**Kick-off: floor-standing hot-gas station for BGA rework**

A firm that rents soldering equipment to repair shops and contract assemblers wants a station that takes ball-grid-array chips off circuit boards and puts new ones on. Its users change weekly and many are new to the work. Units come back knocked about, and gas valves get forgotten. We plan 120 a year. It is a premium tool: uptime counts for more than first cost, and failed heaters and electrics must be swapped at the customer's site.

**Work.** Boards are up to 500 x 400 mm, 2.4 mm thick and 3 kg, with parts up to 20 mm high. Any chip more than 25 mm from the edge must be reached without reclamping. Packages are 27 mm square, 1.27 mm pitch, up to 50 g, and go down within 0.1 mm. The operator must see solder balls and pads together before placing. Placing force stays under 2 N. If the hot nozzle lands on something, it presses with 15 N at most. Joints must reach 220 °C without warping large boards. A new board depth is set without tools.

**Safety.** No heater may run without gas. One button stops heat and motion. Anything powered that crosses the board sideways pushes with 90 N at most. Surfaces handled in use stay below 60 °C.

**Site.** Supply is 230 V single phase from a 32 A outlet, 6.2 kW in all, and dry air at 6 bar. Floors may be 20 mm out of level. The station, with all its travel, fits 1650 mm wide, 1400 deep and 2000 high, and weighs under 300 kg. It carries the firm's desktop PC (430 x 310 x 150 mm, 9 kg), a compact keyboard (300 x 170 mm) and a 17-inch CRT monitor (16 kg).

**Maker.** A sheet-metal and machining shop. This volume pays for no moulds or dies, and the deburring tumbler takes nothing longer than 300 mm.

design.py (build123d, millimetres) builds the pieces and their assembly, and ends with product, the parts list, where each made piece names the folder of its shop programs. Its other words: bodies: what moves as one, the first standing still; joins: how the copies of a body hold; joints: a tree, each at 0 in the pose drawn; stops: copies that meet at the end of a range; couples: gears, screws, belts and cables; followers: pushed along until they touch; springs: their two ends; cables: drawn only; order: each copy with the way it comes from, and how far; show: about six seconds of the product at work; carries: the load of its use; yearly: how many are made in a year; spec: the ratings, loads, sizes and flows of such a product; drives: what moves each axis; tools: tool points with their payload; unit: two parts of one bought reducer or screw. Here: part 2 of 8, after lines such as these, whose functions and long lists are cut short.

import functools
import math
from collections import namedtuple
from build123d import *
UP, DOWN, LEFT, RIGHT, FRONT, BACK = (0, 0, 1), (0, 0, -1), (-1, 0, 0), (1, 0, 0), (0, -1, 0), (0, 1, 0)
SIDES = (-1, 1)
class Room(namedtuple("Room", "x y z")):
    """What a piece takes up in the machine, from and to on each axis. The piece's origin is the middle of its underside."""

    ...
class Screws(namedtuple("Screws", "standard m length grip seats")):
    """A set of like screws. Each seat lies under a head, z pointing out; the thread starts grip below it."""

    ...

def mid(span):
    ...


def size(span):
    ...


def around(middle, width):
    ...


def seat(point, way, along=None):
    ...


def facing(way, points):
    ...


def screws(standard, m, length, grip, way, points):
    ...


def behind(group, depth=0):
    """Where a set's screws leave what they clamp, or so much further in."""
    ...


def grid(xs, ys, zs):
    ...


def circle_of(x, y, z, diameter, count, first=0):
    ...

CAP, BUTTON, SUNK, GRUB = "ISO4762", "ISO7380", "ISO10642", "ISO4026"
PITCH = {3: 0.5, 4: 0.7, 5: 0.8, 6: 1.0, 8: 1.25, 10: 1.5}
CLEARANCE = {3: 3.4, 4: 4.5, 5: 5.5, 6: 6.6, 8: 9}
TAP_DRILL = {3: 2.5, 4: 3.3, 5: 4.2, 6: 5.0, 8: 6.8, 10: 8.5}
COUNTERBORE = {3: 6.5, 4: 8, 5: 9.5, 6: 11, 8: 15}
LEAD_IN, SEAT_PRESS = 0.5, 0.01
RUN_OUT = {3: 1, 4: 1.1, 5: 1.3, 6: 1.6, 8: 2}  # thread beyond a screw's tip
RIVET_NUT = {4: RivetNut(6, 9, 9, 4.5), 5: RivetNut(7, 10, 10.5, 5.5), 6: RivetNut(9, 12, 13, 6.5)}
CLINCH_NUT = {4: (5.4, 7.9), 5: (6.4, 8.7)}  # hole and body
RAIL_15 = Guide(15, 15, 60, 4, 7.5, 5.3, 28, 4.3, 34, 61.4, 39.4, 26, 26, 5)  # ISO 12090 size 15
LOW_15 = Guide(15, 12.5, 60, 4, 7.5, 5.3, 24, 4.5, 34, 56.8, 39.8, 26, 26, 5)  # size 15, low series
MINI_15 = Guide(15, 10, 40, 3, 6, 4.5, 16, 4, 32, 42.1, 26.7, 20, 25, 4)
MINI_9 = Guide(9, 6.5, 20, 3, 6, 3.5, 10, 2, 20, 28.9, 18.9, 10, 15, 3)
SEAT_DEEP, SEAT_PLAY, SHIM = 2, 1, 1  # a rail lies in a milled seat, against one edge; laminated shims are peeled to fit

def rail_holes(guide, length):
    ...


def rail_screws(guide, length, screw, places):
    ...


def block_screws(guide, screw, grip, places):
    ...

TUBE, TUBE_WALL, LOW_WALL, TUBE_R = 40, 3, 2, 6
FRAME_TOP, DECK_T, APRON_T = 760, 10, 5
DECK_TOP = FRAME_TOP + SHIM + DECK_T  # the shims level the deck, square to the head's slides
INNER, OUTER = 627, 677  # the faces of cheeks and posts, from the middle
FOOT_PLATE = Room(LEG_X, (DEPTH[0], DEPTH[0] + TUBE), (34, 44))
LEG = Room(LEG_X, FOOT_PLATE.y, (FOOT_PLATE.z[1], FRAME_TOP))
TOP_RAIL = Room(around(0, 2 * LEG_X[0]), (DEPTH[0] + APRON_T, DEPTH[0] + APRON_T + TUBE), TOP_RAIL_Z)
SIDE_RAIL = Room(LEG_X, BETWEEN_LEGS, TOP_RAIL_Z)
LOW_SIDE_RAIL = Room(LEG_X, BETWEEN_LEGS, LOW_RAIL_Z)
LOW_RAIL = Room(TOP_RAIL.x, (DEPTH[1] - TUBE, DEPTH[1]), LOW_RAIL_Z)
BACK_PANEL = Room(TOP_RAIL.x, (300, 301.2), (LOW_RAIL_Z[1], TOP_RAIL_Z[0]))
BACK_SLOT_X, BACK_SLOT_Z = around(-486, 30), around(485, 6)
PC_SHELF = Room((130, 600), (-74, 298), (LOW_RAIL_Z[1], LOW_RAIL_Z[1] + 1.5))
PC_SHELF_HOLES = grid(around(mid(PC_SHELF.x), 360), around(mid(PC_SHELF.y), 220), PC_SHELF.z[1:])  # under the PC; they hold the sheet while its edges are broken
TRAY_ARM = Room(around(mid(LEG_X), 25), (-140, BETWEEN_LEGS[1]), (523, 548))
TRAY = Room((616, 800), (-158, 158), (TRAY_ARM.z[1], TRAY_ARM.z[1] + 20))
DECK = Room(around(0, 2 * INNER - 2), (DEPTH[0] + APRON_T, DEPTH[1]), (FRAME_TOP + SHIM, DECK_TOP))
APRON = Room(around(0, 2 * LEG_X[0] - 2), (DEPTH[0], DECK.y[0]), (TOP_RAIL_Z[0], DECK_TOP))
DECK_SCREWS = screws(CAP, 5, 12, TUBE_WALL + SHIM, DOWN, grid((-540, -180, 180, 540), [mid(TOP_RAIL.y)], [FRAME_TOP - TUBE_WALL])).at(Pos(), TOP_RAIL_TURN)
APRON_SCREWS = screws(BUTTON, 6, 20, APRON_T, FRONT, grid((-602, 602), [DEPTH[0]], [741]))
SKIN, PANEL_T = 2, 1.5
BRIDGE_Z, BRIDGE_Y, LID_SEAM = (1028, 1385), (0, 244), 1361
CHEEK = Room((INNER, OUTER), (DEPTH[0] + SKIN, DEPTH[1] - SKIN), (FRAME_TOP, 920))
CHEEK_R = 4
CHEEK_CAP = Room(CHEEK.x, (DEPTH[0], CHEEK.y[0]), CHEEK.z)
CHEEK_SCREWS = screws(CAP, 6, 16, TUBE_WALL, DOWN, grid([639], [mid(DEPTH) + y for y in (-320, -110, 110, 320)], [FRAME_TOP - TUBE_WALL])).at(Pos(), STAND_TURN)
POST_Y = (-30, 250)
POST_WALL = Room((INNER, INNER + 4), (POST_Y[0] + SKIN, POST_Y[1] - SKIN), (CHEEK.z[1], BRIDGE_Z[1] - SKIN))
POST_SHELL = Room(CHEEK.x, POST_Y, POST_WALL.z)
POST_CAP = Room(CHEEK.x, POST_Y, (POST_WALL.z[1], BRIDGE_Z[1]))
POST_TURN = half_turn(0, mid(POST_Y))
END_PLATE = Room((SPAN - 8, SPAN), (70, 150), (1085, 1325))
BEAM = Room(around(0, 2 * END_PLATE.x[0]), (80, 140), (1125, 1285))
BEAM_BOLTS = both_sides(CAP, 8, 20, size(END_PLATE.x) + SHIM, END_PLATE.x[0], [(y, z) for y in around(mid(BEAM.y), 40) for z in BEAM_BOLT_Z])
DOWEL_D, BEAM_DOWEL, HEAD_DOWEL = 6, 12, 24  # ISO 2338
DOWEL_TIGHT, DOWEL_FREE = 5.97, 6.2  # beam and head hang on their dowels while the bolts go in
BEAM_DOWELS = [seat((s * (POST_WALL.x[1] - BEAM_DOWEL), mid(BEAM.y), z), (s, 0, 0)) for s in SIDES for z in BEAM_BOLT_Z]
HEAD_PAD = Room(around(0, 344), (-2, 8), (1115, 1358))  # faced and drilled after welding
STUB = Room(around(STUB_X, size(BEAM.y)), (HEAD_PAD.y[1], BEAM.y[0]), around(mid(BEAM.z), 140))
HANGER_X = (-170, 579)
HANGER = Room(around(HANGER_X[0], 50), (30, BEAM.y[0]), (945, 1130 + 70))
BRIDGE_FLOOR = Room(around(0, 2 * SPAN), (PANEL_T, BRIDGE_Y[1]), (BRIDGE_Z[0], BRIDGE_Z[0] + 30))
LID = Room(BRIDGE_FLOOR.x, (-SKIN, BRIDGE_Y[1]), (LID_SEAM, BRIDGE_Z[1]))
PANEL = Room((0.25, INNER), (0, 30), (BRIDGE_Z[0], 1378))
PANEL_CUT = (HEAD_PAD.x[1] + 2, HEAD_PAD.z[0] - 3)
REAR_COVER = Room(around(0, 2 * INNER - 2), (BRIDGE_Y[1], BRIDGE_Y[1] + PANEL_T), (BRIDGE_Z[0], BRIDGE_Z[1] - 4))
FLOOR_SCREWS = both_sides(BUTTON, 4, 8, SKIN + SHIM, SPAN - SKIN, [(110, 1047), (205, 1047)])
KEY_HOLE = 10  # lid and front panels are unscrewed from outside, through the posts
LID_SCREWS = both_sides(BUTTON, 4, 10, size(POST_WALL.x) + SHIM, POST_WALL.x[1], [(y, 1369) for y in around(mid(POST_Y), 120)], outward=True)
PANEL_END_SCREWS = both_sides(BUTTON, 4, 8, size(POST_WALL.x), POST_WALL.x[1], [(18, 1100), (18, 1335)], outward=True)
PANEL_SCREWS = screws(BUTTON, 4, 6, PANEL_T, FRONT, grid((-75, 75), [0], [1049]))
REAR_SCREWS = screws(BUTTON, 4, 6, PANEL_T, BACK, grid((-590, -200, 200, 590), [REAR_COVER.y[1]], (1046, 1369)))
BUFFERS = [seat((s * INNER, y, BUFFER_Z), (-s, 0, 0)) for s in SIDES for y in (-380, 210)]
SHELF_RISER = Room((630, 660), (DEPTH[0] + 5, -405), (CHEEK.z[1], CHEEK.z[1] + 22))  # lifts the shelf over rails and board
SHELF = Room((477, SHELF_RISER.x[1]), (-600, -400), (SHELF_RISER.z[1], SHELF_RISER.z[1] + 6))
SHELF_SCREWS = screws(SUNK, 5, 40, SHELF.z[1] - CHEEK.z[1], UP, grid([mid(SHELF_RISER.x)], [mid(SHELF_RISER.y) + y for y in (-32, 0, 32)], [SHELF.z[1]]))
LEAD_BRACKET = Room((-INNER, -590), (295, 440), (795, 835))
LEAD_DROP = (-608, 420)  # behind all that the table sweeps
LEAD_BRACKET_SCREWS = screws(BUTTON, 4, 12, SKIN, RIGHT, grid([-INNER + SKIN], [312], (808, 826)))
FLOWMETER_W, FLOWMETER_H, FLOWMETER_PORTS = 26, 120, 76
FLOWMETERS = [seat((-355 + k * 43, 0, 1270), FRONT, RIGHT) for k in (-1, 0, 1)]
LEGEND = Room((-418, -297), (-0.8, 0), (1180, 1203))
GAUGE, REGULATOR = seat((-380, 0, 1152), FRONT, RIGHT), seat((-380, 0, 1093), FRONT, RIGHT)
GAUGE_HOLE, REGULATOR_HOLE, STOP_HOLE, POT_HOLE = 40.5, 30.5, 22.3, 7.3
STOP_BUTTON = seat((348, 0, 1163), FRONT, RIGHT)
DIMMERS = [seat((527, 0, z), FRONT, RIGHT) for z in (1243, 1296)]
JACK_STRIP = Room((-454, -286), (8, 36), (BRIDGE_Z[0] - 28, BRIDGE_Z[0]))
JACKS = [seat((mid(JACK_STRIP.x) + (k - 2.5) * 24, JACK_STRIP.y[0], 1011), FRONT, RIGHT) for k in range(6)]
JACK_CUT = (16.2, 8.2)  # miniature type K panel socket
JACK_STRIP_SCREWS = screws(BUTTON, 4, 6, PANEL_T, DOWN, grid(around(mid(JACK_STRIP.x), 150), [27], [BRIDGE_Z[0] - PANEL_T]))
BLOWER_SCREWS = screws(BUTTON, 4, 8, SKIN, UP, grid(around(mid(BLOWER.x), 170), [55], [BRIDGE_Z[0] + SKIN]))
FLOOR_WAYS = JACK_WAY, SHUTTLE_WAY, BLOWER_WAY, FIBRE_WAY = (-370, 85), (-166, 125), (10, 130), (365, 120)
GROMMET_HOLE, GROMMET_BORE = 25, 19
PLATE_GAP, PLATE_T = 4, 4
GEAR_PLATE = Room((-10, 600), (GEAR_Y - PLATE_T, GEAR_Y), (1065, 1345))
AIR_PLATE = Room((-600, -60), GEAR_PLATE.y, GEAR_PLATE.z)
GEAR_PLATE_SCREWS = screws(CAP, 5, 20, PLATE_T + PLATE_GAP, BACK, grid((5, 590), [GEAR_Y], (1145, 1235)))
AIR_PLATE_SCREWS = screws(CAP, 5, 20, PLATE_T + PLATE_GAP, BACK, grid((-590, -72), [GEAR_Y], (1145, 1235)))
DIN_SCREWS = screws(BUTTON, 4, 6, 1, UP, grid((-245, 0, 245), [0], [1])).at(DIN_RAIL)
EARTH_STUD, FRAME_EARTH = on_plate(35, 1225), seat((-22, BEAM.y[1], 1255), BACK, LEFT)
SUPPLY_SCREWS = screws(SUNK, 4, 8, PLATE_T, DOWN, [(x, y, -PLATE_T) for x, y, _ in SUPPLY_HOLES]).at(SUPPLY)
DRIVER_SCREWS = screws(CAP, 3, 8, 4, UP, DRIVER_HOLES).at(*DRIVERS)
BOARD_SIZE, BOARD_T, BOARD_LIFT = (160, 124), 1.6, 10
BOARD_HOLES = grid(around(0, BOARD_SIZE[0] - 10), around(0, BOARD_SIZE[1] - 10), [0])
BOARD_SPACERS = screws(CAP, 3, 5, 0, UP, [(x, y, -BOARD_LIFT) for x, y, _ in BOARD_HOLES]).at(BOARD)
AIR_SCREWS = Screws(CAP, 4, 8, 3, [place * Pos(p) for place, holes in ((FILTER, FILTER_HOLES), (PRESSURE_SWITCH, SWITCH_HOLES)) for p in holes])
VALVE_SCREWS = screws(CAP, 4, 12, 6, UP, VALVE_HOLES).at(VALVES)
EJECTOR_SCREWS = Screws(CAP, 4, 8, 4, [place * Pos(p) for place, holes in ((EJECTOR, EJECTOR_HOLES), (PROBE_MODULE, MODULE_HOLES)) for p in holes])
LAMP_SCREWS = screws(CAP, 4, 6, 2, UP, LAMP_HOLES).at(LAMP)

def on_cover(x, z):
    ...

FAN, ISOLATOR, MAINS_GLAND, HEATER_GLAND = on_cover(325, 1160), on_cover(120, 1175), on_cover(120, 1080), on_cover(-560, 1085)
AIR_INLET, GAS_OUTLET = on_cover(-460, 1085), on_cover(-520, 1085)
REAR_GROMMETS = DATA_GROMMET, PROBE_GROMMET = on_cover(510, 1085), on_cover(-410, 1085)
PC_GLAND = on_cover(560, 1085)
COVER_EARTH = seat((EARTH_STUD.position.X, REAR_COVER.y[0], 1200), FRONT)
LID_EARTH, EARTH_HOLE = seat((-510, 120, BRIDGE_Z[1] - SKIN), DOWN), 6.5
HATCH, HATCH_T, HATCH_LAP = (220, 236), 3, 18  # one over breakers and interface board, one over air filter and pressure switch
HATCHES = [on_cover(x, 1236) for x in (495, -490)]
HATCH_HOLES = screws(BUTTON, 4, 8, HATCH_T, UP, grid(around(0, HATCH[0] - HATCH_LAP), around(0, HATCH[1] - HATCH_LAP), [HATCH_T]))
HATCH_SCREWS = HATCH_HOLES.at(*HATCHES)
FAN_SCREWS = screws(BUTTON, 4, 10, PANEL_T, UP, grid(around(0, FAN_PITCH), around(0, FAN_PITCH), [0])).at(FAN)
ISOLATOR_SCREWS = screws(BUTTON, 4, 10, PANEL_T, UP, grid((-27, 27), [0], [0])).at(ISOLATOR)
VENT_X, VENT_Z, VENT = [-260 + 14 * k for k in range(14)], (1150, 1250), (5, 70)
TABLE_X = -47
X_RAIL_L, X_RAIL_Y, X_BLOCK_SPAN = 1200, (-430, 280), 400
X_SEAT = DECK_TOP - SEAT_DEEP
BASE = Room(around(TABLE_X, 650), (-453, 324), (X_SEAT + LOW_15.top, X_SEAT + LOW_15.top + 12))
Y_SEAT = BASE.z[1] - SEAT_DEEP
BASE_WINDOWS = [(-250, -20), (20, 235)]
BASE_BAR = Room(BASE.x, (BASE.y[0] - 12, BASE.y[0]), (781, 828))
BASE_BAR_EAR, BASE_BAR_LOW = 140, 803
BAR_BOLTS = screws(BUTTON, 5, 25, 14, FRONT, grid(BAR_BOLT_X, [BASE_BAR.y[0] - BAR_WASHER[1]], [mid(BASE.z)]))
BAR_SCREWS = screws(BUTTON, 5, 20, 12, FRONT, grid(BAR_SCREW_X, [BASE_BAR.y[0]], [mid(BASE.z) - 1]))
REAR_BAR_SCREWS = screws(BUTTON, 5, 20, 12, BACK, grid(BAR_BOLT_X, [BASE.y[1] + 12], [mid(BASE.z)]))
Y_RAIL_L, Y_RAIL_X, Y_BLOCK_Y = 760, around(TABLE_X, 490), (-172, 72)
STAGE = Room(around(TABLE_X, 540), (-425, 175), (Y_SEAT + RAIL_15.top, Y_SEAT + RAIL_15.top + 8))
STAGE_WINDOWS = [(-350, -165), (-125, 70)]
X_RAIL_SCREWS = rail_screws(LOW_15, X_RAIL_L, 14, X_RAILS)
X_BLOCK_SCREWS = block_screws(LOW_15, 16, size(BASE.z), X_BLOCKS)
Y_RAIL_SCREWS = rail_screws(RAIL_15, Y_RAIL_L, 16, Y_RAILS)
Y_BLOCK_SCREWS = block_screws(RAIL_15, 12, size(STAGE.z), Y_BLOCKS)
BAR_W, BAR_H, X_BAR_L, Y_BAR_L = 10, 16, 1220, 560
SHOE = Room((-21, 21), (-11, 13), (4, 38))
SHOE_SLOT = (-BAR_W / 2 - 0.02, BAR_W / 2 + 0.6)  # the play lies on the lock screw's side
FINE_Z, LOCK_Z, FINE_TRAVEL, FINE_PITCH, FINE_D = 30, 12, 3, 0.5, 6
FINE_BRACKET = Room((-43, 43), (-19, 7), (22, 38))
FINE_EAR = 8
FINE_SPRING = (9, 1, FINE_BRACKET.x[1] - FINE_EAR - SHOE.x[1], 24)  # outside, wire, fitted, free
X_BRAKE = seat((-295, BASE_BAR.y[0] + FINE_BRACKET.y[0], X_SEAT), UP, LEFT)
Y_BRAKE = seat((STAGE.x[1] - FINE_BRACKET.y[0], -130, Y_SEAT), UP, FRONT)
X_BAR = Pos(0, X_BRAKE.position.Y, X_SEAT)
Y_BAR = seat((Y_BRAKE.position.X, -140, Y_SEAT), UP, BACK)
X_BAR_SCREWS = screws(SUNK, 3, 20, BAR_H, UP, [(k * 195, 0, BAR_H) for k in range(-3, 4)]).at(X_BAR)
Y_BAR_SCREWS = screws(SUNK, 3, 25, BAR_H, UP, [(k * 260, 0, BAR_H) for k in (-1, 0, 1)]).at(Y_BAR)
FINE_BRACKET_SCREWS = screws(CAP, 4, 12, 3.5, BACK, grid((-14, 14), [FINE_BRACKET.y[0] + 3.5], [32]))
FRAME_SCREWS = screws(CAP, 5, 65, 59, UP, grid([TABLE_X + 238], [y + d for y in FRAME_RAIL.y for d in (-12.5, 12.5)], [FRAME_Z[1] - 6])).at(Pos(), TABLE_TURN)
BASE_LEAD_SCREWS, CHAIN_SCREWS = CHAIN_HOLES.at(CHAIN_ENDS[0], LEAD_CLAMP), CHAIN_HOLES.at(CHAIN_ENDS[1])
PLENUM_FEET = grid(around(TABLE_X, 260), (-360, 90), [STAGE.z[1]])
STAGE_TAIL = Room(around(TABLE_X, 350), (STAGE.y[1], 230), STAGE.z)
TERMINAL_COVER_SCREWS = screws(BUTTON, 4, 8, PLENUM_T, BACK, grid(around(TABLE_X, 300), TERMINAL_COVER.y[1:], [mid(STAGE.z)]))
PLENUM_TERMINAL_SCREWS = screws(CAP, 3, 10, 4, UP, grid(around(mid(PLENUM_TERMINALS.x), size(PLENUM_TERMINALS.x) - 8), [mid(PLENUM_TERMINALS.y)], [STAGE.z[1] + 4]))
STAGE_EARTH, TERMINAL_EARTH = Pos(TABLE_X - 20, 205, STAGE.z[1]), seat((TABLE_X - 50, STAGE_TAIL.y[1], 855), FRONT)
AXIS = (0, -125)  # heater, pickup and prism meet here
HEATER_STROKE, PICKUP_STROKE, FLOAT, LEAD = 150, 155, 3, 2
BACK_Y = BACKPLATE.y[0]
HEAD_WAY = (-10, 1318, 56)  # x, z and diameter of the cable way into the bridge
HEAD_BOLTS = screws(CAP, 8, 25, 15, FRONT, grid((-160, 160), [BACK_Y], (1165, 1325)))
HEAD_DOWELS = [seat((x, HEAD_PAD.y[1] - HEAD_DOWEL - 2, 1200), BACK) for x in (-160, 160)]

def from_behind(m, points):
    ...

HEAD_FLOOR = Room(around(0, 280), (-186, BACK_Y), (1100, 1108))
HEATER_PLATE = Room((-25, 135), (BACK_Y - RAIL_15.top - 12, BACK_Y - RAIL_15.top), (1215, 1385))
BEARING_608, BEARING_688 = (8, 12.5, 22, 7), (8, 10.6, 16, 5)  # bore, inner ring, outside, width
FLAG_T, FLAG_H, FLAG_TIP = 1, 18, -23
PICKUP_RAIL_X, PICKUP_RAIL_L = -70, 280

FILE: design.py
FLOAT_PLATE = Room(around(PICKUP_RAIL_X, 38), (BACK_Y - MINI_15.top - 10, BACK_Y - MINI_15.top), (1400, 1440))
PICKUP_ARM = Room((-118, 15), (-175, FLOAT_PLATE.y[1]), (FLOAT_PLATE.z[1], FLOAT_PLATE.z[1] + 16))
PICKUP_ARM_SCREWS = screws(CAP, 4, 20, 11.5, UP, grid(around(PICKUP_RAIL_X, 12), [mid(FLOAT_PLATE.y)], [PICKUP_ARM.z[0] + 11.5]))
DRIVE_BRACKET = Room((-135, FLOAT_PLATE.x[1]), (-100, FLOAT_PLATE.y[1]), (PICKUP_ARM.z[1] + FLOAT, 1505))
SHELF_TOP = DRIVE_BRACKET.z[0] + 8
HANGER_PIN, BALANCE_PIN, TOUCH_SENSOR = ((PICKUP_RAIL_X, y) for y in (-54, -72, -90))
HANGER_WAY, BALANCE_WAY = 6.6, 5.5  # neither screw may rub in the bracket, or the arm would not float
BALANCE_SPRING = (8, 0.5, 18, 56)  # outside, wire, fitted, free; it leaves about 1 N of the arm's weight
FORCE_SENSOR = (5.2, 16, 5)  # that 1 N hangs on this ring; the controller stops when the chip has taken the force that is set, from 0.1 N
BALANCE_SCREW = screws(CAP, 4, 50, 0, UP, [(*BALANCE_PIN, SHELF_TOP + BALANCE_SPRING[2] + 0.8)])
PICKUP_AT = (-120, -64)
NEMA_17 = (42.3, 40, 31, 22, 8)  # flange, length, screw square, pilot, lead screw
PICKUP_MOTOR_PLATE = Room(around(PICKUP_AT[0], 46), (-87, BACK_Y), (1280, 1288))
PICKUP_MOTOR_SCREWS = screws(CAP, 3, 12, 8, UP, grid(around(PICKUP_AT[0], NEMA_17[2]), around(PICKUP_AT[1], NEMA_17[2]), PICKUP_MOTOR_PLATE.z[1:]))
PICKUP_NUT_SCREWS = screws(CAP, 3, 10, 3.5, UP, circle_of(*PICKUP_AT, SHELF_TOP + 3.5, 16, 4, 45))
STEADY = Room(around(PICKUP_AT[0], 30), (-78, BACK_Y), (1512, 1520))
PICKUP_MOUNT_SCREWS = from_behind(4, [(x, mid(part.z)) for part in (PICKUP_MOTOR_PLATE, STEADY) for x in around(PICKUP_AT[0], 18)])
PICKUP_FLAG = Pos(DRIVE_BRACKET.x[0] - FLAG_T, 0, 1494)
PICKUP_FLAG_SCREWS = screws(BUTTON, 3, 6, FLAG_T, LEFT, grid([DRIVE_BRACKET.x[0] - FLAG_T], [mid(FLOAT_PLATE.y)], around(1494, 9)))
FORKS = [seat((x, BACK_Y, z), FRONT, RIGHT) for x, z in ((HEATER_PLATE.x[1] + FLAG_T / 2, 1376), (HEATER_PLATE.x[1] + FLAG_T / 2, 1376 - HEATER_STROKE - 3.5), (DRIVE_BRACKET.x[0] - FLAG_T / 2, 1494))]
FORK_HOLES = grid((-9.5, 9.5), [0], [3])
FORK_SCREWS = screws(BUTTON, 3, 8, 3, UP, FORK_HOLES).at(*FORKS)
THETA_AT = (-103.5, -160)
BELT_PITCH, BELT_W, PULLEY_TEETH, BALL_RATIO = 2, 6, (20, 60), 6  # GT2
PULLEY_L, PRELOAD_T = 17, 1  # a wave spring under each pulley preloads its two bearings
PULLEY_Z = PICKUP_ARM.z[1] + PRELOAD_T
IDLER_AT, IDLER_SLOT = (-65, -125.3), (6, 14)  # it is pushed back in its slot until the 304 belt is tight
SPINDLE_Z = (PICKUP_ARM.z[0] - 4, PULLEY_Z + PULLEY_L + 1)
THETA_LIP = 2  # under the lower bearing
THETA_GAP = (PICKUP_ARM.z[0] + THETA_LIP + BEARING_688[3], PICKUP_ARM.z[1] - BEARING_688[3])
THETA_BEARINGS = [Pos(*at, z) for at in (AXIS, THETA_AT) for z in (PICKUP_ARM.z[0] + THETA_LIP, THETA_GAP[1])]
THETA_SPACERS = [Pos(*at, THETA_GAP[0]) for at in (AXIS, THETA_AT)]
SPACER_RELIEF = 0.04  # the inner spacer is shorter, so that the preload goes through the balls
SPLINE_D, SPLINE_NUT, SPLINE_BALL, THETA_SHAFT_Z = 5, (10, 18), 1.6, (1128, SPINDLE_Z[1] + 3)  # a preloaded ball spline slides without play
SLEEVE_BORE, SLEEVE_HUB = 5.2, 16
SPLINE_GRUB = screws(GRUB, 3, 4, 0, FRONT, [(THETA_AT[0], THETA_AT[1] - SLEEVE_HUB / 2, SPINDLE_Z[0] - SPLINE_NUT[1] / 2)])
THETA_KNOB_D, THETA_KNOB_Z = 26, (1070, 1096)
REDUCER_HOLES = grid([0], (-17, 17), [2])
REDUCER = Pos(*THETA_AT, HEAD_FLOOR.z[1])
REDUCER_SCREWS = screws(BUTTON, 3, 8, 2, UP, REDUCER_HOLES).at(REDUCER)
THETA_GRUB = screws(GRUB, 4, 8, 0, BACK, [(THETA_AT[0], THETA_AT[1] + 11, 1088)])
HUB_GRUB = screws(GRUB, 3, 4, 0, BACK, [(THETA_AT[0], THETA_AT[1] + SPLINE_D / 2 + 4, THETA_SHAFT_Z[0] + 5)])
PULLEY_GRUBS = screws(GRUB, 3, 4, 0, RIGHT, [(x + 8, y, PULLEY_Z + 4.5) for x, y in (AXIS, THETA_AT)])
PICKUP_TUBE = (8, 7, (1080, SPINDLE_Z[0] - 1))  # outside, bore, from and to; about 1 N/mm sideways at the cup
TIP_STUB, TIP_BORE = (3, 1070), 2  # the stub that carries the cup, and its end
TIP_Z = 1066

# ---------------------------------------------------------------- optics shuttle
SHUTTLE_STROKE = 300
PRISM = (AXIS[0] + SHUTTLE_STROKE, AXIS[1])
SCOPE = (0, -285)
SHUTTLE_BEAM = Room((-250, 620), (10, HANGER.y[0]), (HANGER.z[0], 990))
SHUTTLE_Z, SHUTTLE_RAIL_L = 966, 630
HANGER_WALL = 4
SHUTTLE_BEAM_SCREWS = screws(CAP, 6, 35, 20, FRONT, grid(HANGER_X, SHUTTLE_BEAM.y[:1], (954, 973)))
SHUTTLE_RAIL = seat((205, SHUTTLE_BEAM.y[0], SHUTTLE_Z), FRONT, RIGHT)
SHUTTLE_BLOCKS = [seat((x, SHUTTLE_BEAM.y[0], SHUTTLE_Z), FRONT, RIGHT) for x in (230, 480)]
SHUTTLE_RAIL_SCREWS = rail_screws(RAIL_15, SHUTTLE_RAIL_L, 16, [SHUTTLE_RAIL])
SHUTTLE_BLOCK_SCREWS = block_screws(RAIL_15, 10, 5.6, SHUTTLE_BLOCKS)
CARRIAGE = Room((180, 560), (-68, SHUTTLE_BEAM.y[0] - RAIL_15.top), (940, 994))
CARRIAGE_WALL = 10
ROD_LUG = Room((CARRIAGE.x[1], CARRIAGE.x[1] + 12), CARRIAGE.y, (CARRIAGE.z[0], 1010))
ROD_LUG_SCREWS = screws(CAP, 4, 16, 7.5, RIGHT, grid([ROD_LUG.x[0] + 7.5], around(mid(CARRIAGE.y), 40), (948, 970)))
CYLINDER_STROKE = 320  # the dampers leave 4 of it spare at the rear and 16 at the front
ROD_END, PIVOT, PORTS = 42, 53 + CYLINDER_STROKE, (-8, -34 - CYLINDER_STROKE)  # ISO 6432, 12 bore, from the nose's shoulder
PORT_Y, ELBOW_OUT = 10, 10.5  # the ports' mouths from the cylinder's axis, and the elbows' outlets from there
CYLINDER = seat((ROD_LUG.x[1] - ROD_END - SHUTTLE_STROKE, mid(CARRIAGE.y), SHUTTLE_Z), RIGHT, FRONT)
CYLINDER_ELBOWS = [CYLINDER * seat((0, PORT_Y, z), BACK, DOWN) for z in PORTS]
REED_L, REED_TURN = 22, 35  # each lies over the piston's magnet at its end of the stroke, turned forward to clear the elbow
REED_SWITCHES = [CYLINDER * Pos(0, 0, mid(PORTS) - s * SHUTTLE_STROKE / 2) * Rot(0, 0, -REED_TURN) for s in SIDES]
PIVOT_X = CYLINDER.position.X - PIVOT
ANCHOR = Room((PIVOT_X - 18, PIVOT_X + 10), (mid(CARRIAGE.y) + 6, SHUTTLE_BEAM.y[0]), (948, 994))
PIVOT_SCREW = screws(CAP, 6, 25, 12, FRONT, [(PIVOT_X, mid(CARRIAGE.y) - 6, SHUTTLE_Z)])
END_STOP = Room((ROD_LUG.x[1] + 14, ROD_LUG.x[1] + 34), (mid(CARRIAGE.y) + 8, SHUTTLE_BEAM.y[0]), ANCHOR.z)
ANCHOR_SCREWS = screws(CAP, 5, 30, 20, BACK, grid([PIVOT_X + 4], SHUTTLE_BEAM.y[1:], (955, 977)))
END_STOP_SCREWS = screws(CAP, 5, 55, size(END_STOP.y), FRONT, grid([mid(END_STOP.x)], END_STOP.y[:1], (955, 973)))
DAMPERS = [seat((CARRIAGE.x[0] - SHUTTLE_STROKE, -24, 986), RIGHT), seat((ROD_LUG.x[1], -24, 986), LEFT)]
DAMPER_NUTS = [seat((x, *tuple(damper.position)[1:]), way) for damper, x, way in zip(DAMPERS, (ANCHOR.x[0], END_STOP.x[1]), (LEFT, RIGHT))]
HOUSING = Room((160, 420), (-335, CARRIAGE.y[0]), (948, 1040))
HOUSING_KNEE, HOUSING_BROW = -225, 1026
HOUSING_WINDOW = ((264, 320), (958, 1000))
BOX_WALL = 8
BOX_FLOOR = Room(HOUSING.x, (HOUSING.y[0] + PANEL_T, HOUSING.y[1]), (HOUSING.z[0], HOUSING.z[0] + BOX_WALL))
BOX_SIDE = Room((HOUSING.x[0], HOUSING.x[0] + BOX_WALL), BOX_FLOOR.y, (BOX_FLOOR.z[1], HOUSING.z[1] - PANEL_T))
BOX_SIDE_X = (mid(BOX_SIDE.x), HOUSING.x[1] - BOX_WALL / 2)
BOX_BACK = Room((BOX_SIDE.x[1], HOUSING.x[1] - BOX_WALL), (HOUSING.y[1] - BOX_WALL, HOUSING.y[1]), BOX_SIDE.z)
BOX_SIDE_SCREWS = screws(SUNK, 3, 16, BOX_WALL, DOWN, grid(BOX_SIDE_X, (-300, -200, -90), HOUSING.z[:1]))
BOX_BACK_SCREWS = screws(SUNK, 3, 16, BOX_WALL, DOWN, grid((215, 290, 365), [mid(BOX_BACK.y)], HOUSING.z[:1]))
BOX_SCREWS = screws(CAP, 5, 16, 8, FRONT, grid((192, 390), BOX_BACK.y[:1], (966, 987)))
HOOD_SCREWS = screws(BUTTON, 3, 8, PANEL_T, UP, grid(BOX_SIDE_X, (-205, -90), HOUSING.z[1:]))
CUBE, FIELD, OPTICS_Z = 56, 52, 1002  # board and chip are equally far from the lens with the pickup 10 down
PRISM_LIFT, PRISM_SPRING = 1, (3.2, 7, 6)  # the seat stands on a pivot and two jacks, and springs under its screws hold it down
PRISM_SEAT = Room(around(PRISM[0], 132), around(PRISM[1], 72), (BOX_FLOOR.z[1] + PRISM_LIFT, OPTICS_Z - CUBE / 2 + 4))
PRISM_SEAT_SCREWS = screws(CAP, 3, 35, PRISM_SPRING[2] + size(PRISM_SEAT.z) + PRISM_LIFT, UP, [(PRISM[0] + x, PRISM[1] + y, PRISM_SEAT.z[1] + PRISM_SPRING[2]) for x, y in ((-44, -18), (-44, 18), (44, 0))])
PRISM_PIVOT = screws(GRUB, 4, 8, 0, UP, [(PRISM[0] + 58, PRISM[1], BOX_FLOOR.z[1] + 8)])
PRISM_JACKS = screws(CAP, 4, 75, 0, UP, grid([PRISM[0] - 58], around(PRISM[1], 48), [BOX_FLOOR.z[1] + 75]))  # turned through the closed hood, under the head, until chip and board coincide
MIRROR = (60, 64, 3)
MIRROR_MOUNT = Room(around(PRISM[0], 26), (-326, -245), (BOX_FLOOR.z[1], 1022))
MIRROR_MOUNT_SCREWS = screws(SUNK, 3, 12, 8, DOWN, grid(around(PRISM[0], 16), [-300], HOUSING.z[:1]))
TRIM_Y, TRIM_Z = -302, 984
LIGHT = (96, 62, 4)  # outside, window, thickness
LIGHT_HOLES = screws(SUNK, 3, 10, LIGHT[2], DOWN, grid(around(0, 80), around(0, 84), [0]))
LOWER_LIGHT = Pos(*PRISM, HOUSING.z[0] - LIGHT[2])  # over the bottom heater, so it is screwed on
LIGHT_SCREWS = LIGHT_HOLES.at(LOWER_LIGHT)
FIBRE_Y, FIBRE_Z = -82.5, 1007
SCOPE_PORT = 60
HOOD_PLUG = Pos(212, -130, HOUSING.z[1])
NEST_RAIL_L, NEST_Y = 210, -40
NEST_RAIL = Pos(445, NEST_Y, CARRIAGE.z[1])
NEST_HOLES = rail_holes(MINI_9, NEST_RAIL_L)
NEST_STOP_X, NEST_STOP_D = [NEST_RAIL.position.X + NEST_HOLES[k] for k in (0, 7)], 5.5
NEST_RAIL_SCREWS = screws(CAP, 3, 8, 3, UP, [(x, 0, 3) for k, x in enumerate(NEST_HOLES) if k not in (0, 7)]).at(NEST_RAIL)
NEST_STOPS = screws(CAP, 3, 8, 3, UP, grid(NEST_STOP_X, [NEST_Y], [CARRIAGE.z[1] + 3]))
NEST_STROKE = size(NEST_STOP_X) - NEST_STOP_D - MINI_9.block_length
NEST_BLOCK = Pos(NEST_STOP_X[1] - (NEST_STOP_D + MINI_9.block_length) / 2, NEST_Y, CARRIAGE.z[1])
NEST = Room((355, 488), (-200, -26), (1045, 1051))
NEST_AT, NEST_POCKET, CHIP = (PRISM[0] + NEST_STROKE, PRISM[1]), 70, 27
NEST_RISER = Room(around(NEST_BLOCK.position.X, 26), (-64, -28), (CARRIAGE.z[1] + MINI_9.top, NEST.z[0]))
NEST_SCREWS = block_screws(MINI_9, 45, 42.5, [NEST_BLOCK])
NEST_PLUNGER = Pos(NEST_BLOCK.position.X, -58, CARRIAGE.z[1])
DETENT_BALL, DIMPLE = 3, 2  # the plunger's ball drops into a dimple at each end of the stroke
DETENT_DROP = (DETENT_BALL - math.sqrt(DETENT_BALL ** 2 - DIMPLE ** 2)) / 2
NEST_HANDLE_T = 3
NEST_HANDLE = Room((470, 486), (-350, -172), (1026, NEST.z[1] + NEST_HANDLE_T))  # brings the nest's grip out from under the head
NEST_HANDLE_SCREWS = screws(BUTTON, 3, 8, NEST_HANDLE_T, UP, grid([mid(NEST_HANDLE.x)], (-193, -179), NEST_HANDLE.z[1:]))

# ---------------------------------------------------------------- microscope
ARM_BLOCK = Room((SHUTTLE_BEAM.x[0], -195), (-120, SHUTTLE_BEAM.y[0]), (950, 1046))
ARM_BLOCK_SCREWS = screws(CAP, 6, 35, 20, BACK, grid((-238, -208), SHUTTLE_BEAM.y[1:], (958, 980)))
OPTICS_ARM = Room((ARM_BLOCK.x[0], -143), (-305, -60), (990, 1013))
ARM_BOLTS = screws(CAP, 8, 40, size(OPTICS_ARM.z), UP, grid([mid(ARM_BLOCK.x)], (-106, -78), OPTICS_ARM.z[1:]))
POST_AT, POST_D, POST_FOOT, POST_TOP = (-161, -280), 32, (34, 41), 1220
POST_SCREW = screws(CAP, 8, 35, 14, DOWN, [(*POST_AT, OPTICS_ARM.z[1] - 14)])
POST_CLAMP = seat((POST_AT[0], POST_AT[1] - POST_D / 2, 1203), FRONT)
FOCUS_BODY = Room((-143, -101), (-305, -255), (1142, 1255))
FOCUS_KNOB, FOCUS_RANGE = (-122, 1227, 46), (-14, 36)
CARRIER_Z, CARRIER_D, CARRIER_BORE = (1153, 1172), 112, 84
CARRIER_SCREW = Pos(*SCOPE, 1162) * Rot(0, 0, -25) * seat((CARRIER_BORE / 2 + 19.9, 0, 0), RIGHT)
ZOOM_D, ZOOM_Z, ZOOM_KNOB, ZOOM_SPIGOT = 118, (CARRIER_Z[1], 1234), (1198, 42), (60, 12)
OBJECTIVE_D, OBJECTIVE_Z = 94, (1124, CARRIER_Z[0] - 1)
COUPLER = ((87, 1265), (47, 1384), (32, 1395))  # diameter and top of ring, tube and neck
C_MOUNT, C_MOUNT_L = 25.4, 4  # 1 inch x 32
COUPLER_SCREW = seat((SCOPE[0] - ZOOM_SPIGOT[0] / 2 - 30, SCOPE[1], ZOOM_Z[1] + 7), LEFT)
CAMERA = Room(around(SCOPE[0], 68), around(SCOPE[1], 54), (COUPLER[2][1], 1533))


# ================================================================ features
ADD, CUT = Mode.ADD, Mode.SUBTRACT


def about(room):
    """Inside this, sizes are measured in the machine and the piece's origin is that of its room."""
    return Locations(-Vector(room.origin))


def prism(axis, corners, span, mode=ADD):
    """Sketches corners (u, v) or (u, v, radius) across the axis, u and v in the order x, y, z, and extrudes them over span."""
    plane = {"X": Plane.YZ.offset(span[0]), "Y": Plane.XZ.offset(-span[1]), "Z": Plane.XY.offset(span[0])}[axis]
    with BuildSketch(mode=Mode.PRIVATE) as sketch:
        Polygon(*[c[:2] for c in corners], align=None)
        for radius in sorted({c[2] for c in corners if len(c) > 2 and c[2]}):
            spots = [Vector(*c[:2]) for c in corners if len(c) > 2 and c[2] == radius]
            fillet([v for v in sketch.vertices() if any((Vector(v) - p).length < 1e-4 for p in spots)], radius)
    add(Solid.extrude(plane * sketch.face(), plane.z_dir * size(span)), mode=mode)


def oblong(u, v, radius=0):
    return [(u[0], v[0], radius), (u[1], v[0], radius), (u[1], v[1], radius), (u[0], v[1], radius)]


def block(x, y, z, mode=ADD, radius=0, axis="Z"):
    u, v, span = {"X": (y, z, x), "Y": (x, z, y), "Z": (x, y, z)}[axis]
    prism(axis, oblong(u, v, radius), span, mode)


def tube(room, axis, wall, radius=TUBE_R):
    block(*room, radius=radius, axis=axis)
    block(*[span if name == axis else (span[0] + wall, span[1] - wall) for name, span in zip("XYZ", room)], CUT, radius - wall, axis)


def folded(axis, path, thickness, span, radius=None):
    """Sheet whose one face follows path; the metal lies to the left of it. Each corner is a bend."""
    inner = radius or thickness
    ways = [(Vector(*b) - Vector(*a)).normalized() for a, b in zip(path, path[1:])]
    face, other = [], []
    for point, before, after in zip(path, ways[:1] + ways, ways + ways[-1:]):
        turn = before.cross(after).Z
        shift = Vector(-before.Y - after.Y, before.X + after.X) * (thickness / (1 + before.dot(after)))
        radii = (0, 0) if abs(turn) < 1e-9 else (inner + thickness, inner) if turn > 0 else (inner, inner + thickness)
        face.append((*point, radii[0]))
        other.append((point[0] + shift.X, point[1] + shift.Y, radii[1]))
    prism(axis, face + other[::-1], span)


def revolved(profile):
    """A solid of revolution about z from corners (diameter, z)."""
    return Solid.revolve(Face(Wire.make_polygon([(d / 2, 0, z) for d, z in profile])), 360, Axis.Z)


def turned(profile, seats=None, mode=ADD):
    shape = revolved(profile)
    add([shape.moved(s) for s in seats or [Pos()]], mode=mode)


def rod(d, span, seats=None, mode=ADD, edge=0):
    side = [(d - 2 * edge, span[0]), (d, span[0] + edge), (d, span[1] - edge), (d - 2 * edge, span[1])] if edge else [(d, span[0]), (d, span[1])]
    turned([(0, span[0]), *side, (0, span[1])], seats, mode)


def hexagon(flats, span, mode=ADD):
    prism("Z", [p[:2] for p in circle_of(0, 0, 0, flats / math.cos(math.pi / 6), 6)], span, mode)


def holes(d, depth, seats):
    rod(d, (-depth, 0), seats, CUT)


def slots(wide, long, depth, seats):
    """Vents: each is long along its seat's y."""
    with BuildSketch(mode=Mode.PRIVATE) as sketch:
        RectangleRounded(wide, long, 0.4 * wide)
    cutter = Solid.extrude(sketch.face(), (0, 0, -depth))
    add([cutter.moved(s) for s in seats], mode=CUT)


def bores(d, depth, seats):
    """Seats for bearings, pilots and dowels, with a lead-in."""
    turned([(0, -depth), (d, -depth), (d, -LEAD_IN), (d + 2 * LEAD_IN, 0), (0, 0)], seats, CUT)


def clearance(group, counterbore=0):
    d, head = CLEARANCE[group.m], 2.24 * group.m
    top = [(d, -(head - d) / 2), (head, 0), (0, 0)] if group.standard == SUNK else [(d, 0), (0, 0)]
    if counterbore:
        top = [(d, 0), (COUNTERBORE[group.m], 0), (COUNTERBORE[group.m], counterbore), (0, counterbore)]
    turned([(0, -group.grip - 1), (d, -group.grip - 1), *top], group.seats, CUT)


def tapped(group, through=0):
    """The threads for a set of screws: through a wall of that thickness, or blind, with room for the tap."""
    m, start = group.m, -group.grip
    end = -group.length - RUN_OUT[m]
    drilled = end - 3 * PITCH[m]
    lower = [(0, start - through), (m, start - through)] if through else [(0, drilled), (TAP_DRILL[m], drilled), (TAP_DRILL[m], end), (m, end)]
    turned([*lower, (m, start), (0, start)], group.seats, CUT)


def rivet_holes(m, seats):
    hole, head = RIVET_NUT[m][:2]
    turned([(0, -TUBE_WALL - 1), (hole, -TUBE_WALL - 1), (hole, (hole - head) / 2), (head, 0), (0, 0)], seats, CUT)


def clinch_holes(*groups):
    for group in groups:
        holes(CLINCH_NUT[group.m][0], SKIN, behind(group))


def blind_threads(m, depth, seats):
    tapped(Screws(CAP, m, depth - RUN_OUT[m], 0, seats))


# ================================================================ stand and deck
def make_leg():
    with BuildPart() as leg, about(LEG):
        tube(LEG, "Z", LOW_WALL, 4)
    return leg.part


def make_foot_plate():
    with BuildPart() as plate, about(FOOT_PLATE):
        block(*FOOT_PLATE, radius=4)
        rod(10, FOOT_PLATE.z, [Pos(*FOOT_PLATE.origin[:2])], CUT)  # M10 for the levelling foot
    return plate.part


def make_top_rail():
    with BuildPart() as rail, about(TOP_RAIL):
        tube(TOP_RAIL, "X", TUBE_WALL)
        clearance(DECK_SCREWS)
        holes(12, TUBE_WALL + 1, [s * Pos(0, 0, TUBE - TUBE_WALL) for s in DECK_SCREWS.seats])  # for the key
        rivet_holes(6, behind(APRON_SCREWS))
    return rail.part


def make_side_rail():
    with BuildPart() as rail, about(SIDE_RAIL):
        tube(SIDE_RAIL, "Y", TUBE_WALL)
        clearance(CHEEK_SCREWS._replace(seats=[s * Pos(0, 0, 0.5) for s in CHEEK_SCREWS.seats]))
        holes(14, TUBE_WALL + 1, [s * Pos(0, 0, TUBE - TUBE_WALL) for s in CHEEK_SCREWS.seats])  # for the key
    return rail.part


def make_low_rail():
    with BuildPart() as rail, about(LOW_RAIL):
        tube(LOW_RAIL, "X", LOW_WALL, 4)
        holes(5, LOW_WALL + 1, [seat(LOW_RAIL.origin, DOWN)])  # weld vent
    return rail.part


def make_low_side_rail():
    with BuildPart() as rail, about(LOW_SIDE_RAIL):
        tube(LOW_SIDE_RAIL, "Y", LOW_WALL, 4)
        holes(5, LOW_WALL + 1, [seat(LOW_SIDE_RAIL.origin, DOWN)])  # weld vent
    return rail.part


def make_back_panel():
    with BuildPart() as panel, about(BACK_PANEL):
        block(*BACK_PANEL)
        block(BACK_SLOT_X, BACK_PANEL.y, BACK_SLOT_Z, CUT, 2.5, "Y")
    return panel.part


def make_pc_shelf():
    with BuildPart() as shelf, about(PC_SHELF):
        block(*PC_SHELF, radius=5)
        holes(CLEARANCE[5], size(PC_SHELF.z), facing(UP, PC_SHELF_HOLES))
    return shelf.part


def make_tray_arm():
    with BuildPart() as arm, about(TRAY_ARM):
        tube(TRAY_ARM, "Y", LOW_WALL, 4)
    return arm.part


def make_keyboard_tray():
    (x0, x1), (y0, y1), (z0, z1) = TRAY
    with BuildPart() as tray, about(TRAY):
        folded("X", [(y0, z1), (y0, z0), (y1, z0), (y1, z1)], SKIN, (x0, x1))
    return tray.part


def make_deck():
    with BuildPart() as deck, about(DECK):
        block(*DECK, radius=2)
        for y, width in (*[(y, LOW_15.width) for y in X_RAIL_Y], (X_BAR.position.Y, BAR_W)):
            block(DECK.x, (y - width / 2, y + width / 2 + SEAT_PLAY), (X_SEAT, DECK_TOP), CUT)
        tapped(DECK_SCREWS, DECK_T)
        tapped(X_RAIL_SCREWS, DECK_T)
        tapped(X_BAR_SCREWS, DECK_T)
    return deck.part


def make_apron():
    with BuildPart() as apron, about(APRON):
        block(*APRON, radius=2, axis="Y")
        clearance(APRON_SCREWS)
    return apron.part


# ================================================================ cheeks, posts and bridge
def make_right_cheek():
    with BuildPart() as cheek, about(CHEEK):
        tube(CHEEK, "Y", TUBE_WALL, CHEEK_R)
        rivet_holes(6, behind(CHEEK_SCREWS) + BUFFERS)
        rivet_holes(5, behind(SHELF_SCREWS))
    return cheek.part


def make_left_cheek():
    room = CHEEK._replace(x=(-OUTER, -INNER))
    with BuildPart() as cheek, about(room):
        tube(room, "Y", TUBE_WALL, CHEEK_R)
        rivet_holes(6, behind(CHEEK_SCREWS) + BUFFERS)
        rivet_holes(4, behind(LEAD_BRACKET_SCREWS))
    return cheek.part


def make_cheek_cap():
    with BuildPart() as cap, about(CHEEK_CAP):
        block(*CHEEK_CAP, radius=CHEEK_R, axis="Y")
    return cap.part


def make_post_wall():
    with BuildPart() as wall, about(POST_WALL):
        block(*POST_WALL)
        tapped(FLOOR_SCREWS, size(POST_WALL.x))
        clearance(LID_SCREWS)
        clearance(PANEL_END_SCREWS)
        holes(CLEARANCE[8], size(POST_WALL.x), behind(BEAM_BOLTS))
        rod(DOWEL_TIGHT, (0, BEAM_DOWEL), BEAM_DOWELS, CUT)
    return wall.part


def make_post_shell():
    with BuildPart() as shell, about(POST_SHELL):
        folded("Z", [(INNER, POST_Y[0]), (OUTER, POST_Y[0]), (OUTER, POST_Y[1]), (INNER, POST_Y[1])], SKIN, POST_SHELL.z)
        rod(KEY_HOLE, (0, OUTER - INNER), [turn * s for s in LID_SCREWS.seats + PANEL_END_SCREWS.seats for turn in (Pos(), POST_TURN)], CUT)
    return shell.part


def make_post_cap():
    with BuildPart() as cap, about(POST_CAP):
        prism("Z", [(INNER, POST_Y[0]), (OUTER, POST_Y[0], 2 * SKIN), (OUTER, POST_Y[1], 2 * SKIN), (INNER, POST_Y[1])], POST_CAP.z)
    return cap.part


def make_bridge_beam():
    with BuildPart() as beam, about(BEAM):
        tube(BEAM, "X", TUBE_WALL)
        rivet_holes(5, [*behind(GEAR_PLATE_SCREWS), *behind(AIR_PLATE_SCREWS), FRAME_EARTH])
    return beam.part


def make_end_plate():
    with BuildPart() as plate, about(END_PLATE):
        block(*END_PLATE, radius=5, axis="X")
        clearance(BEAM_BOLTS)
        rod(DOWEL_FREE, (-SHIM, BEAM_DOWEL), BEAM_DOWELS, CUT)
    return plate.part


def make_head_stub():
    with BuildPart() as stub, about(STUB):
        tube(STUB, "Y", TUBE_WALL)
        holes(5, TUBE_WALL + 1, [seat(STUB.origin, DOWN)])  # weld vent
    return stub.part


def make_head_pad():
    with BuildPart() as pad, about(HEAD_PAD):
        block(*HEAD_PAD, radius=8, axis="Y")
        block(around(0, 70), HEAD_PAD.y, (1140, 1270), CUT, 10, "Y")
        holes(HEAD_WAY[2] + 8, size(HEAD_PAD.y), [seat((HEAD_WAY[0], HEAD_PAD.y[1], HEAD_WAY[1]), BACK)])
        tapped(HEAD_BOLTS, size(HEAD_PAD.y))
        rod(DOWEL_TIGHT, (0, 2 * HEAD_DOWEL), HEAD_DOWELS, CUT)
    return pad.part


def make_hanger():
    with BuildPart() as hanger, about(HANGER):
        tube(HANGER, "Z", HANGER_WALL)
        holes(CLEARANCE[6], HANGER_WALL + 1, behind(SHUTTLE_BEAM_SCREWS))
    return hanger.part

def make_bridge_floor():
    (x0, x1), (y0, y1), (z0, z1) = BRIDGE_FLOOR
    with BuildPart() as floor, about(BRIDGE_FLOOR):
        folded("X", [(y0, z1), (y0, z0), (y1, z0), (y1, z1)], SKIN, (x0 + 7, x1 - 7))
        folded("Y", [(x0, z1), (x0, z0), (x1, z0), (x1, z1)], SKIN, (y0 + 7, y1 - 7))
        for x in HANGER_X:
            block(around(x, size(HANGER.x) + 2), around(mid(HANGER.y), size(HANGER.y) + 2), (z0, z0 + SKIN), CUT, 4)
        holes(GROMMET_HOLE, SKIN, facing(DOWN, [(x, y, z0) for x, y in FLOOR_WAYS]))
        clearance(FLOOR_SCREWS)
        clearance(BLOWER_SCREWS)
        clinch_holes(PANEL_SCREWS, REAR_SCREWS, JACK_STRIP_SCREWS)
    return floor.part


def make_bridge_lid():
    (x0, x1), (y0, y1), (z0, z1) = LID
    with BuildPart() as lid, about(LID):
        folded("X", [(y1, z0), (y1, z1), (y0, z1), (y0, z0)], SKIN, (x0 + 7, x1 - 7))
        folded("Y", [(x1, z0), (x1, z1), (x0, z1), (x0, z0)], SKIN, (PANEL.y[1] + 4, y1 - 7))
        clinch_holes(LID_SCREWS, REAR_SCREWS)
        holes(EARTH_HOLE, SKIN, [LID_EARTH])
    return lid.part


def front_panel(side):
    """The blank panel on that side: it tucks under the lid, and its tongue runs under the head."""
    path = [(side * PANEL.x[0], 0), (side * INNER, 0), (side * INNER, PANEL.y[1])][::side]
    folded("Z", path, PANEL_T, (BRIDGE_FLOOR.z[1] + 4, PANEL.z[1]))
    block(sorted((side * PANEL.x[0], side * (INNER - 4))), (0, PANEL_T), PANEL.z)
    block(around(0, 2 * PANEL_CUT[0]), PANEL.y, (PANEL_CUT[1], BRIDGE_Z[1] + 10), CUT, 3, "Y")
    clearance(PANEL_SCREWS)
    clinch_holes(PANEL_END_SCREWS)


def make_left_panel():
    with BuildPart() as panel, about(PANEL._replace(x=(-PANEL.x[1], -PANEL.x[0]))):
        front_panel(-1)
        holes(10.5, PANEL_T, [meter * Pos(0, y, 0) for meter in FLOWMETERS for y in around(0, FLOWMETER_PORTS)])
        holes(GAUGE_HOLE, PANEL_T, [GAUGE])
        holes(REGULATOR_HOLE, PANEL_T, [REGULATOR])
    return panel.part


def make_right_panel():
    with BuildPart() as panel, about(PANEL):
        front_panel(1)
        holes(STOP_HOLE, PANEL_T, [STOP_BUTTON])
        holes(POT_HOLE, PANEL_T, DIMMERS)
    return panel.part


def make_legend_plate():
    with BuildPart() as plate, about(LEGEND):
        block(*LEGEND, radius=1.5, axis="Y")
    return plate.part


def make_rear_cover():
    with BuildPart() as cover, about(REAR_COVER):
        block(*REAR_COVER, radius=2, axis="Y")
        for group in (REAR_SCREWS, FAN_SCREWS, ISOLATOR_SCREWS):
            clearance(group)
        for d, places in ((25.5, [MAINS_GLAND]), (20.5, [HEATER_GLAND]), (16.5, [AIR_INLET, PC_GLAND]), (14.5, [GAS_OUTLET]), (GROMMET_HOLE, REAR_GROMMETS), (12, [ISOLATOR]), (EARTH_HOLE, [COVER_EARTH])):
            holes(d, PANEL_T, places)
        slots(*VENT, PANEL_T, [on_cover(x, z) for x in VENT_X for z in VENT_Z])
        slots(*VENT, PANEL_T, [FAN * Pos(8 * k, 0) for k in range(-4, 5)])  # the fan's grille
        for hatch in HATCHES:
            block(around(hatch.position.X, HATCH[0] - 2 * HATCH_LAP), REAR_COVER.y, around(hatch.position.Z, HATCH[1] - 2 * HATCH_LAP), CUT, 10, "Y")
        clinch_holes(HATCH_SCREWS)
    return cover.part


def make_hatch():
    with BuildPart() as hatch:
        block(around(0, HATCH[0]), around(0, HATCH[1]), (0, HATCH_T), radius=8)
        clearance(HATCH_HOLES)
    return hatch.part


def make_gear_plate():
    with BuildPart() as plate, about(GEAR_PLATE):
        block(*GEAR_PLATE, radius=5, axis="Y")
        clearance(GEAR_PLATE_SCREWS)
        clearance(SUPPLY_SCREWS)
        for group in (DIN_SCREWS, DRIVER_SCREWS, BOARD_SPACERS):
            tapped(group, PLATE_T)
        holes(CLINCH_NUT[5][0], PLATE_T, [EARTH_STUD])
    return plate.part


def make_air_plate():
    with BuildPart() as plate, about(AIR_PLATE):
        block(*AIR_PLATE, radius=5, axis="Y")
        clearance(AIR_PLATE_SCREWS)
        for group in (AIR_SCREWS, VALVE_SCREWS, EJECTOR_SCREWS, LAMP_SCREWS):
            tapped(group, size(AIR_PLATE.y))
    return plate.part


def make_interface_board():
    with BuildPart() as board:
        block(around(0, BOARD_SIZE[0]), around(0, BOARD_SIZE[1]), (0, BOARD_T))
        rod(3.2, (0, BOARD_T), [Pos(p) for p in BOARD_HOLES], CUT)
    return board.part


def make_jack_strip():
    x, (y0, y1), (z0, z1) = JACK_STRIP
    with BuildPart() as strip, about(JACK_STRIP):
        folded("X", [(y1, z1), (y0, z1), (y0, z0)], PANEL_T, x)
        for jack in JACKS:
            block(around(jack.position.X, JACK_CUT[0]), (y0, y0 + PANEL_T), around(jack.position.Z, JACK_CUT[1]), CUT)
        clearance(JACK_STRIP_SCREWS)
    return strip.part


def make_lead_bracket():
    (x0, x1), y, (z0, z1) = LEAD_BRACKET
    with BuildPart() as bracket, about(LEAD_BRACKET):
        folded("Y", [(x0, z1), (x0, z0 + 12), (x1, z0 + 12)], SKIN, (2 * LEAD_DROP[1] - y[1], y[1]))
        block((x0, x0 + SKIN), (y[0], 2 * LEAD_DROP[1] - y[1] - 3), (z0 + 5, z1))
        block((x0, x0 + SKIN), y, (z0 + 19, z1))
        holes(20.5, SKIN, [seat((*LEAD_DROP, z0 + 12), DOWN)])
        clearance(LEAD_BRACKET_SCREWS)
    return bracket.part


def make_mouse_shelf():
    with BuildPart() as shelf, about(SHELF):
        block(*SHELF, radius=6)
        clearance(SHELF_SCREWS)
    return shelf.part


def make_shelf_riser():
    with BuildPart() as riser, about(SHELF_RISER):
        block(*SHELF_RISER)
        clearance(SHELF_SCREWS)
    return riser.part


# ================================================================ board table
def make_table_base():
    with BuildPart() as base, about(BASE):
        block(*BASE, radius=2)
        for y in BASE_WINDOWS:
            block(around(TABLE_X, 420), y, BASE.z, CUT, 20)
        for x, width in (*[(x, RAIL_15.width) for x in Y_RAIL_X], (Y_BAR.position.X, BAR_W)):
            block((x - width / 2, x + width / 2 + SEAT_PLAY), BASE.y, (Y_SEAT, BASE.z[1]), CUT)
        clearance(X_BLOCK_SCREWS)
        tapped(BASE_LEAD_SCREWS, size(BASE.z))
        tapped(Y_RAIL_SCREWS, size(BASE.z))
        tapped(Y_BAR_SCREWS, size(BASE.z))
        for group in (BAR_BOLTS, BAR_SCREWS, REAR_BAR_SCREWS):
            tapped(group)
    return base.part


def make_base_bar():
    (x0, x1), y, (z0, z1) = BASE_BAR
    left, right = x0 + BASE_BAR_EAR, x1 - BASE_BAR_EAR
    with BuildPart() as bar, about(BASE_BAR):
        prism("Y", [(x0, z0, 3), (x1, z0, 3), (x1, z1 - 12, 6), (x1 - 55, z1 - 12, 5), (x1 - 55, z1, 5), (right, z1, 6), (right, BASE_BAR_LOW + 2, 6),
                    (left, BASE_BAR_LOW + 2, 6), (left, z1, 6), (x0 + 55, z1, 5), (x0 + 55, z1 - 12, 5), (x0, z1 - 12, 6)], y)
        clearance(BAR_BOLTS)
        clearance(BAR_SCREWS)
        tapped(FINE_BRACKET_SCREWS.at(X_BRAKE), size(y))
    return bar.part


def make_stage_plate():
    with BuildPart() as plate, about(STAGE):
        (x0, x1), (y0, y1), (left, right), tail = STAGE.x, STAGE.y, STAGE_TAIL.x, STAGE_TAIL.y[1]
        prism("Z", [(x0, y0, 2), (x1, y0, 2), (x1, y1, 2), (right, y1, 5), (right, tail, 2), (left, tail, 2), (left, y1, 5), (x0, y1, 2)], STAGE.z)
        for y in STAGE_WINDOWS:
            block(around(TABLE_X, 290), y, STAGE.z, CUT, 20)
        clearance(Y_BLOCK_SCREWS)
        tapped(FRAME_SCREWS._replace(grip=FRAME_SCREWS.grip - 0.01), size(STAGE.z) + 0.01)
        holes(4, size(STAGE.z), [STAGE_EARTH, *[Pos(p) for p in PLENUM_FEET]])
        tapped(FINE_BRACKET_SCREWS.at(Y_BRAKE))
        tapped(TERMINAL_COVER_SCREWS)
        tapped(PLENUM_TERMINAL_SCREWS, size(STAGE.z))
    return plate.part


def brake_bar(length, group):
    block(around(0, length), around(0, BAR_W), (0, BAR_H))
    clearance(group)


def make_x_brake_bar():
    with BuildPart() as bar:
        brake_bar(X_BAR_L, X_BAR_SCREWS.at(X_BAR.inverse()))
    return bar.part


def make_y_brake_bar():
    with BuildPart() as bar:
        brake_bar(Y_BAR_L, Y_BAR_SCREWS.at(Y_BAR.inverse()))
    return bar.part


def make_brake_shoe():
    with BuildPart() as shoe:
        block(*SHOE, radius=3)
        block(SHOE.x, SHOE_SLOT, (0, BAR_H + 1), CUT)
        holes(5, SHOE.y[1] - BAR_W / 2, [seat((0, SHOE.y[1], LOCK_Z), BACK)])
        holes(FINE_D, size(SHOE.x), [seat((SHOE.x[1], 0, FINE_Z), RIGHT)])  # M6 x 0.5
        holes(FINE_D + 0.6, 15, [seat((s * SHOE.x[1], 0, FINE_Z), (s, 0, 0)) for s in SIDES])
    return shoe.part


def make_fine_bracket():
    (x0, x1), (y0, y1), z = FINE_BRACKET
    ear, stop, back, step = x1 - FINE_EAR, SHOE.x[1] + FINE_TRAVEL, SHOE.y[0] - 0.3, -7
    half = [(x1, y0, 1), (x1, y1, 2), (ear, y1, 1), (ear, step, 2.5), (stop, step, 0), (stop, back, 2.5)]
    with BuildPart() as bracket:
        prism("Z", half + [(-x, y, r) for x, y, r in half[::-1]], z)
        holes(FINE_D + 0.1, 2 * x1, [seat((x1, 0, FINE_Z), RIGHT)])
        clearance(FINE_BRACKET_SCREWS, 4.4)
    return bracket.part


def coil(outside, wire, fitted):
    with BuildPart() as spring:
        turned([(outside - 2 * wire, 0), (outside, 0), (outside, fitted), (outside - 2 * wire, fitted)])
    return spring.part


def make_fine_spring():
    return coil(*FINE_SPRING[:3])
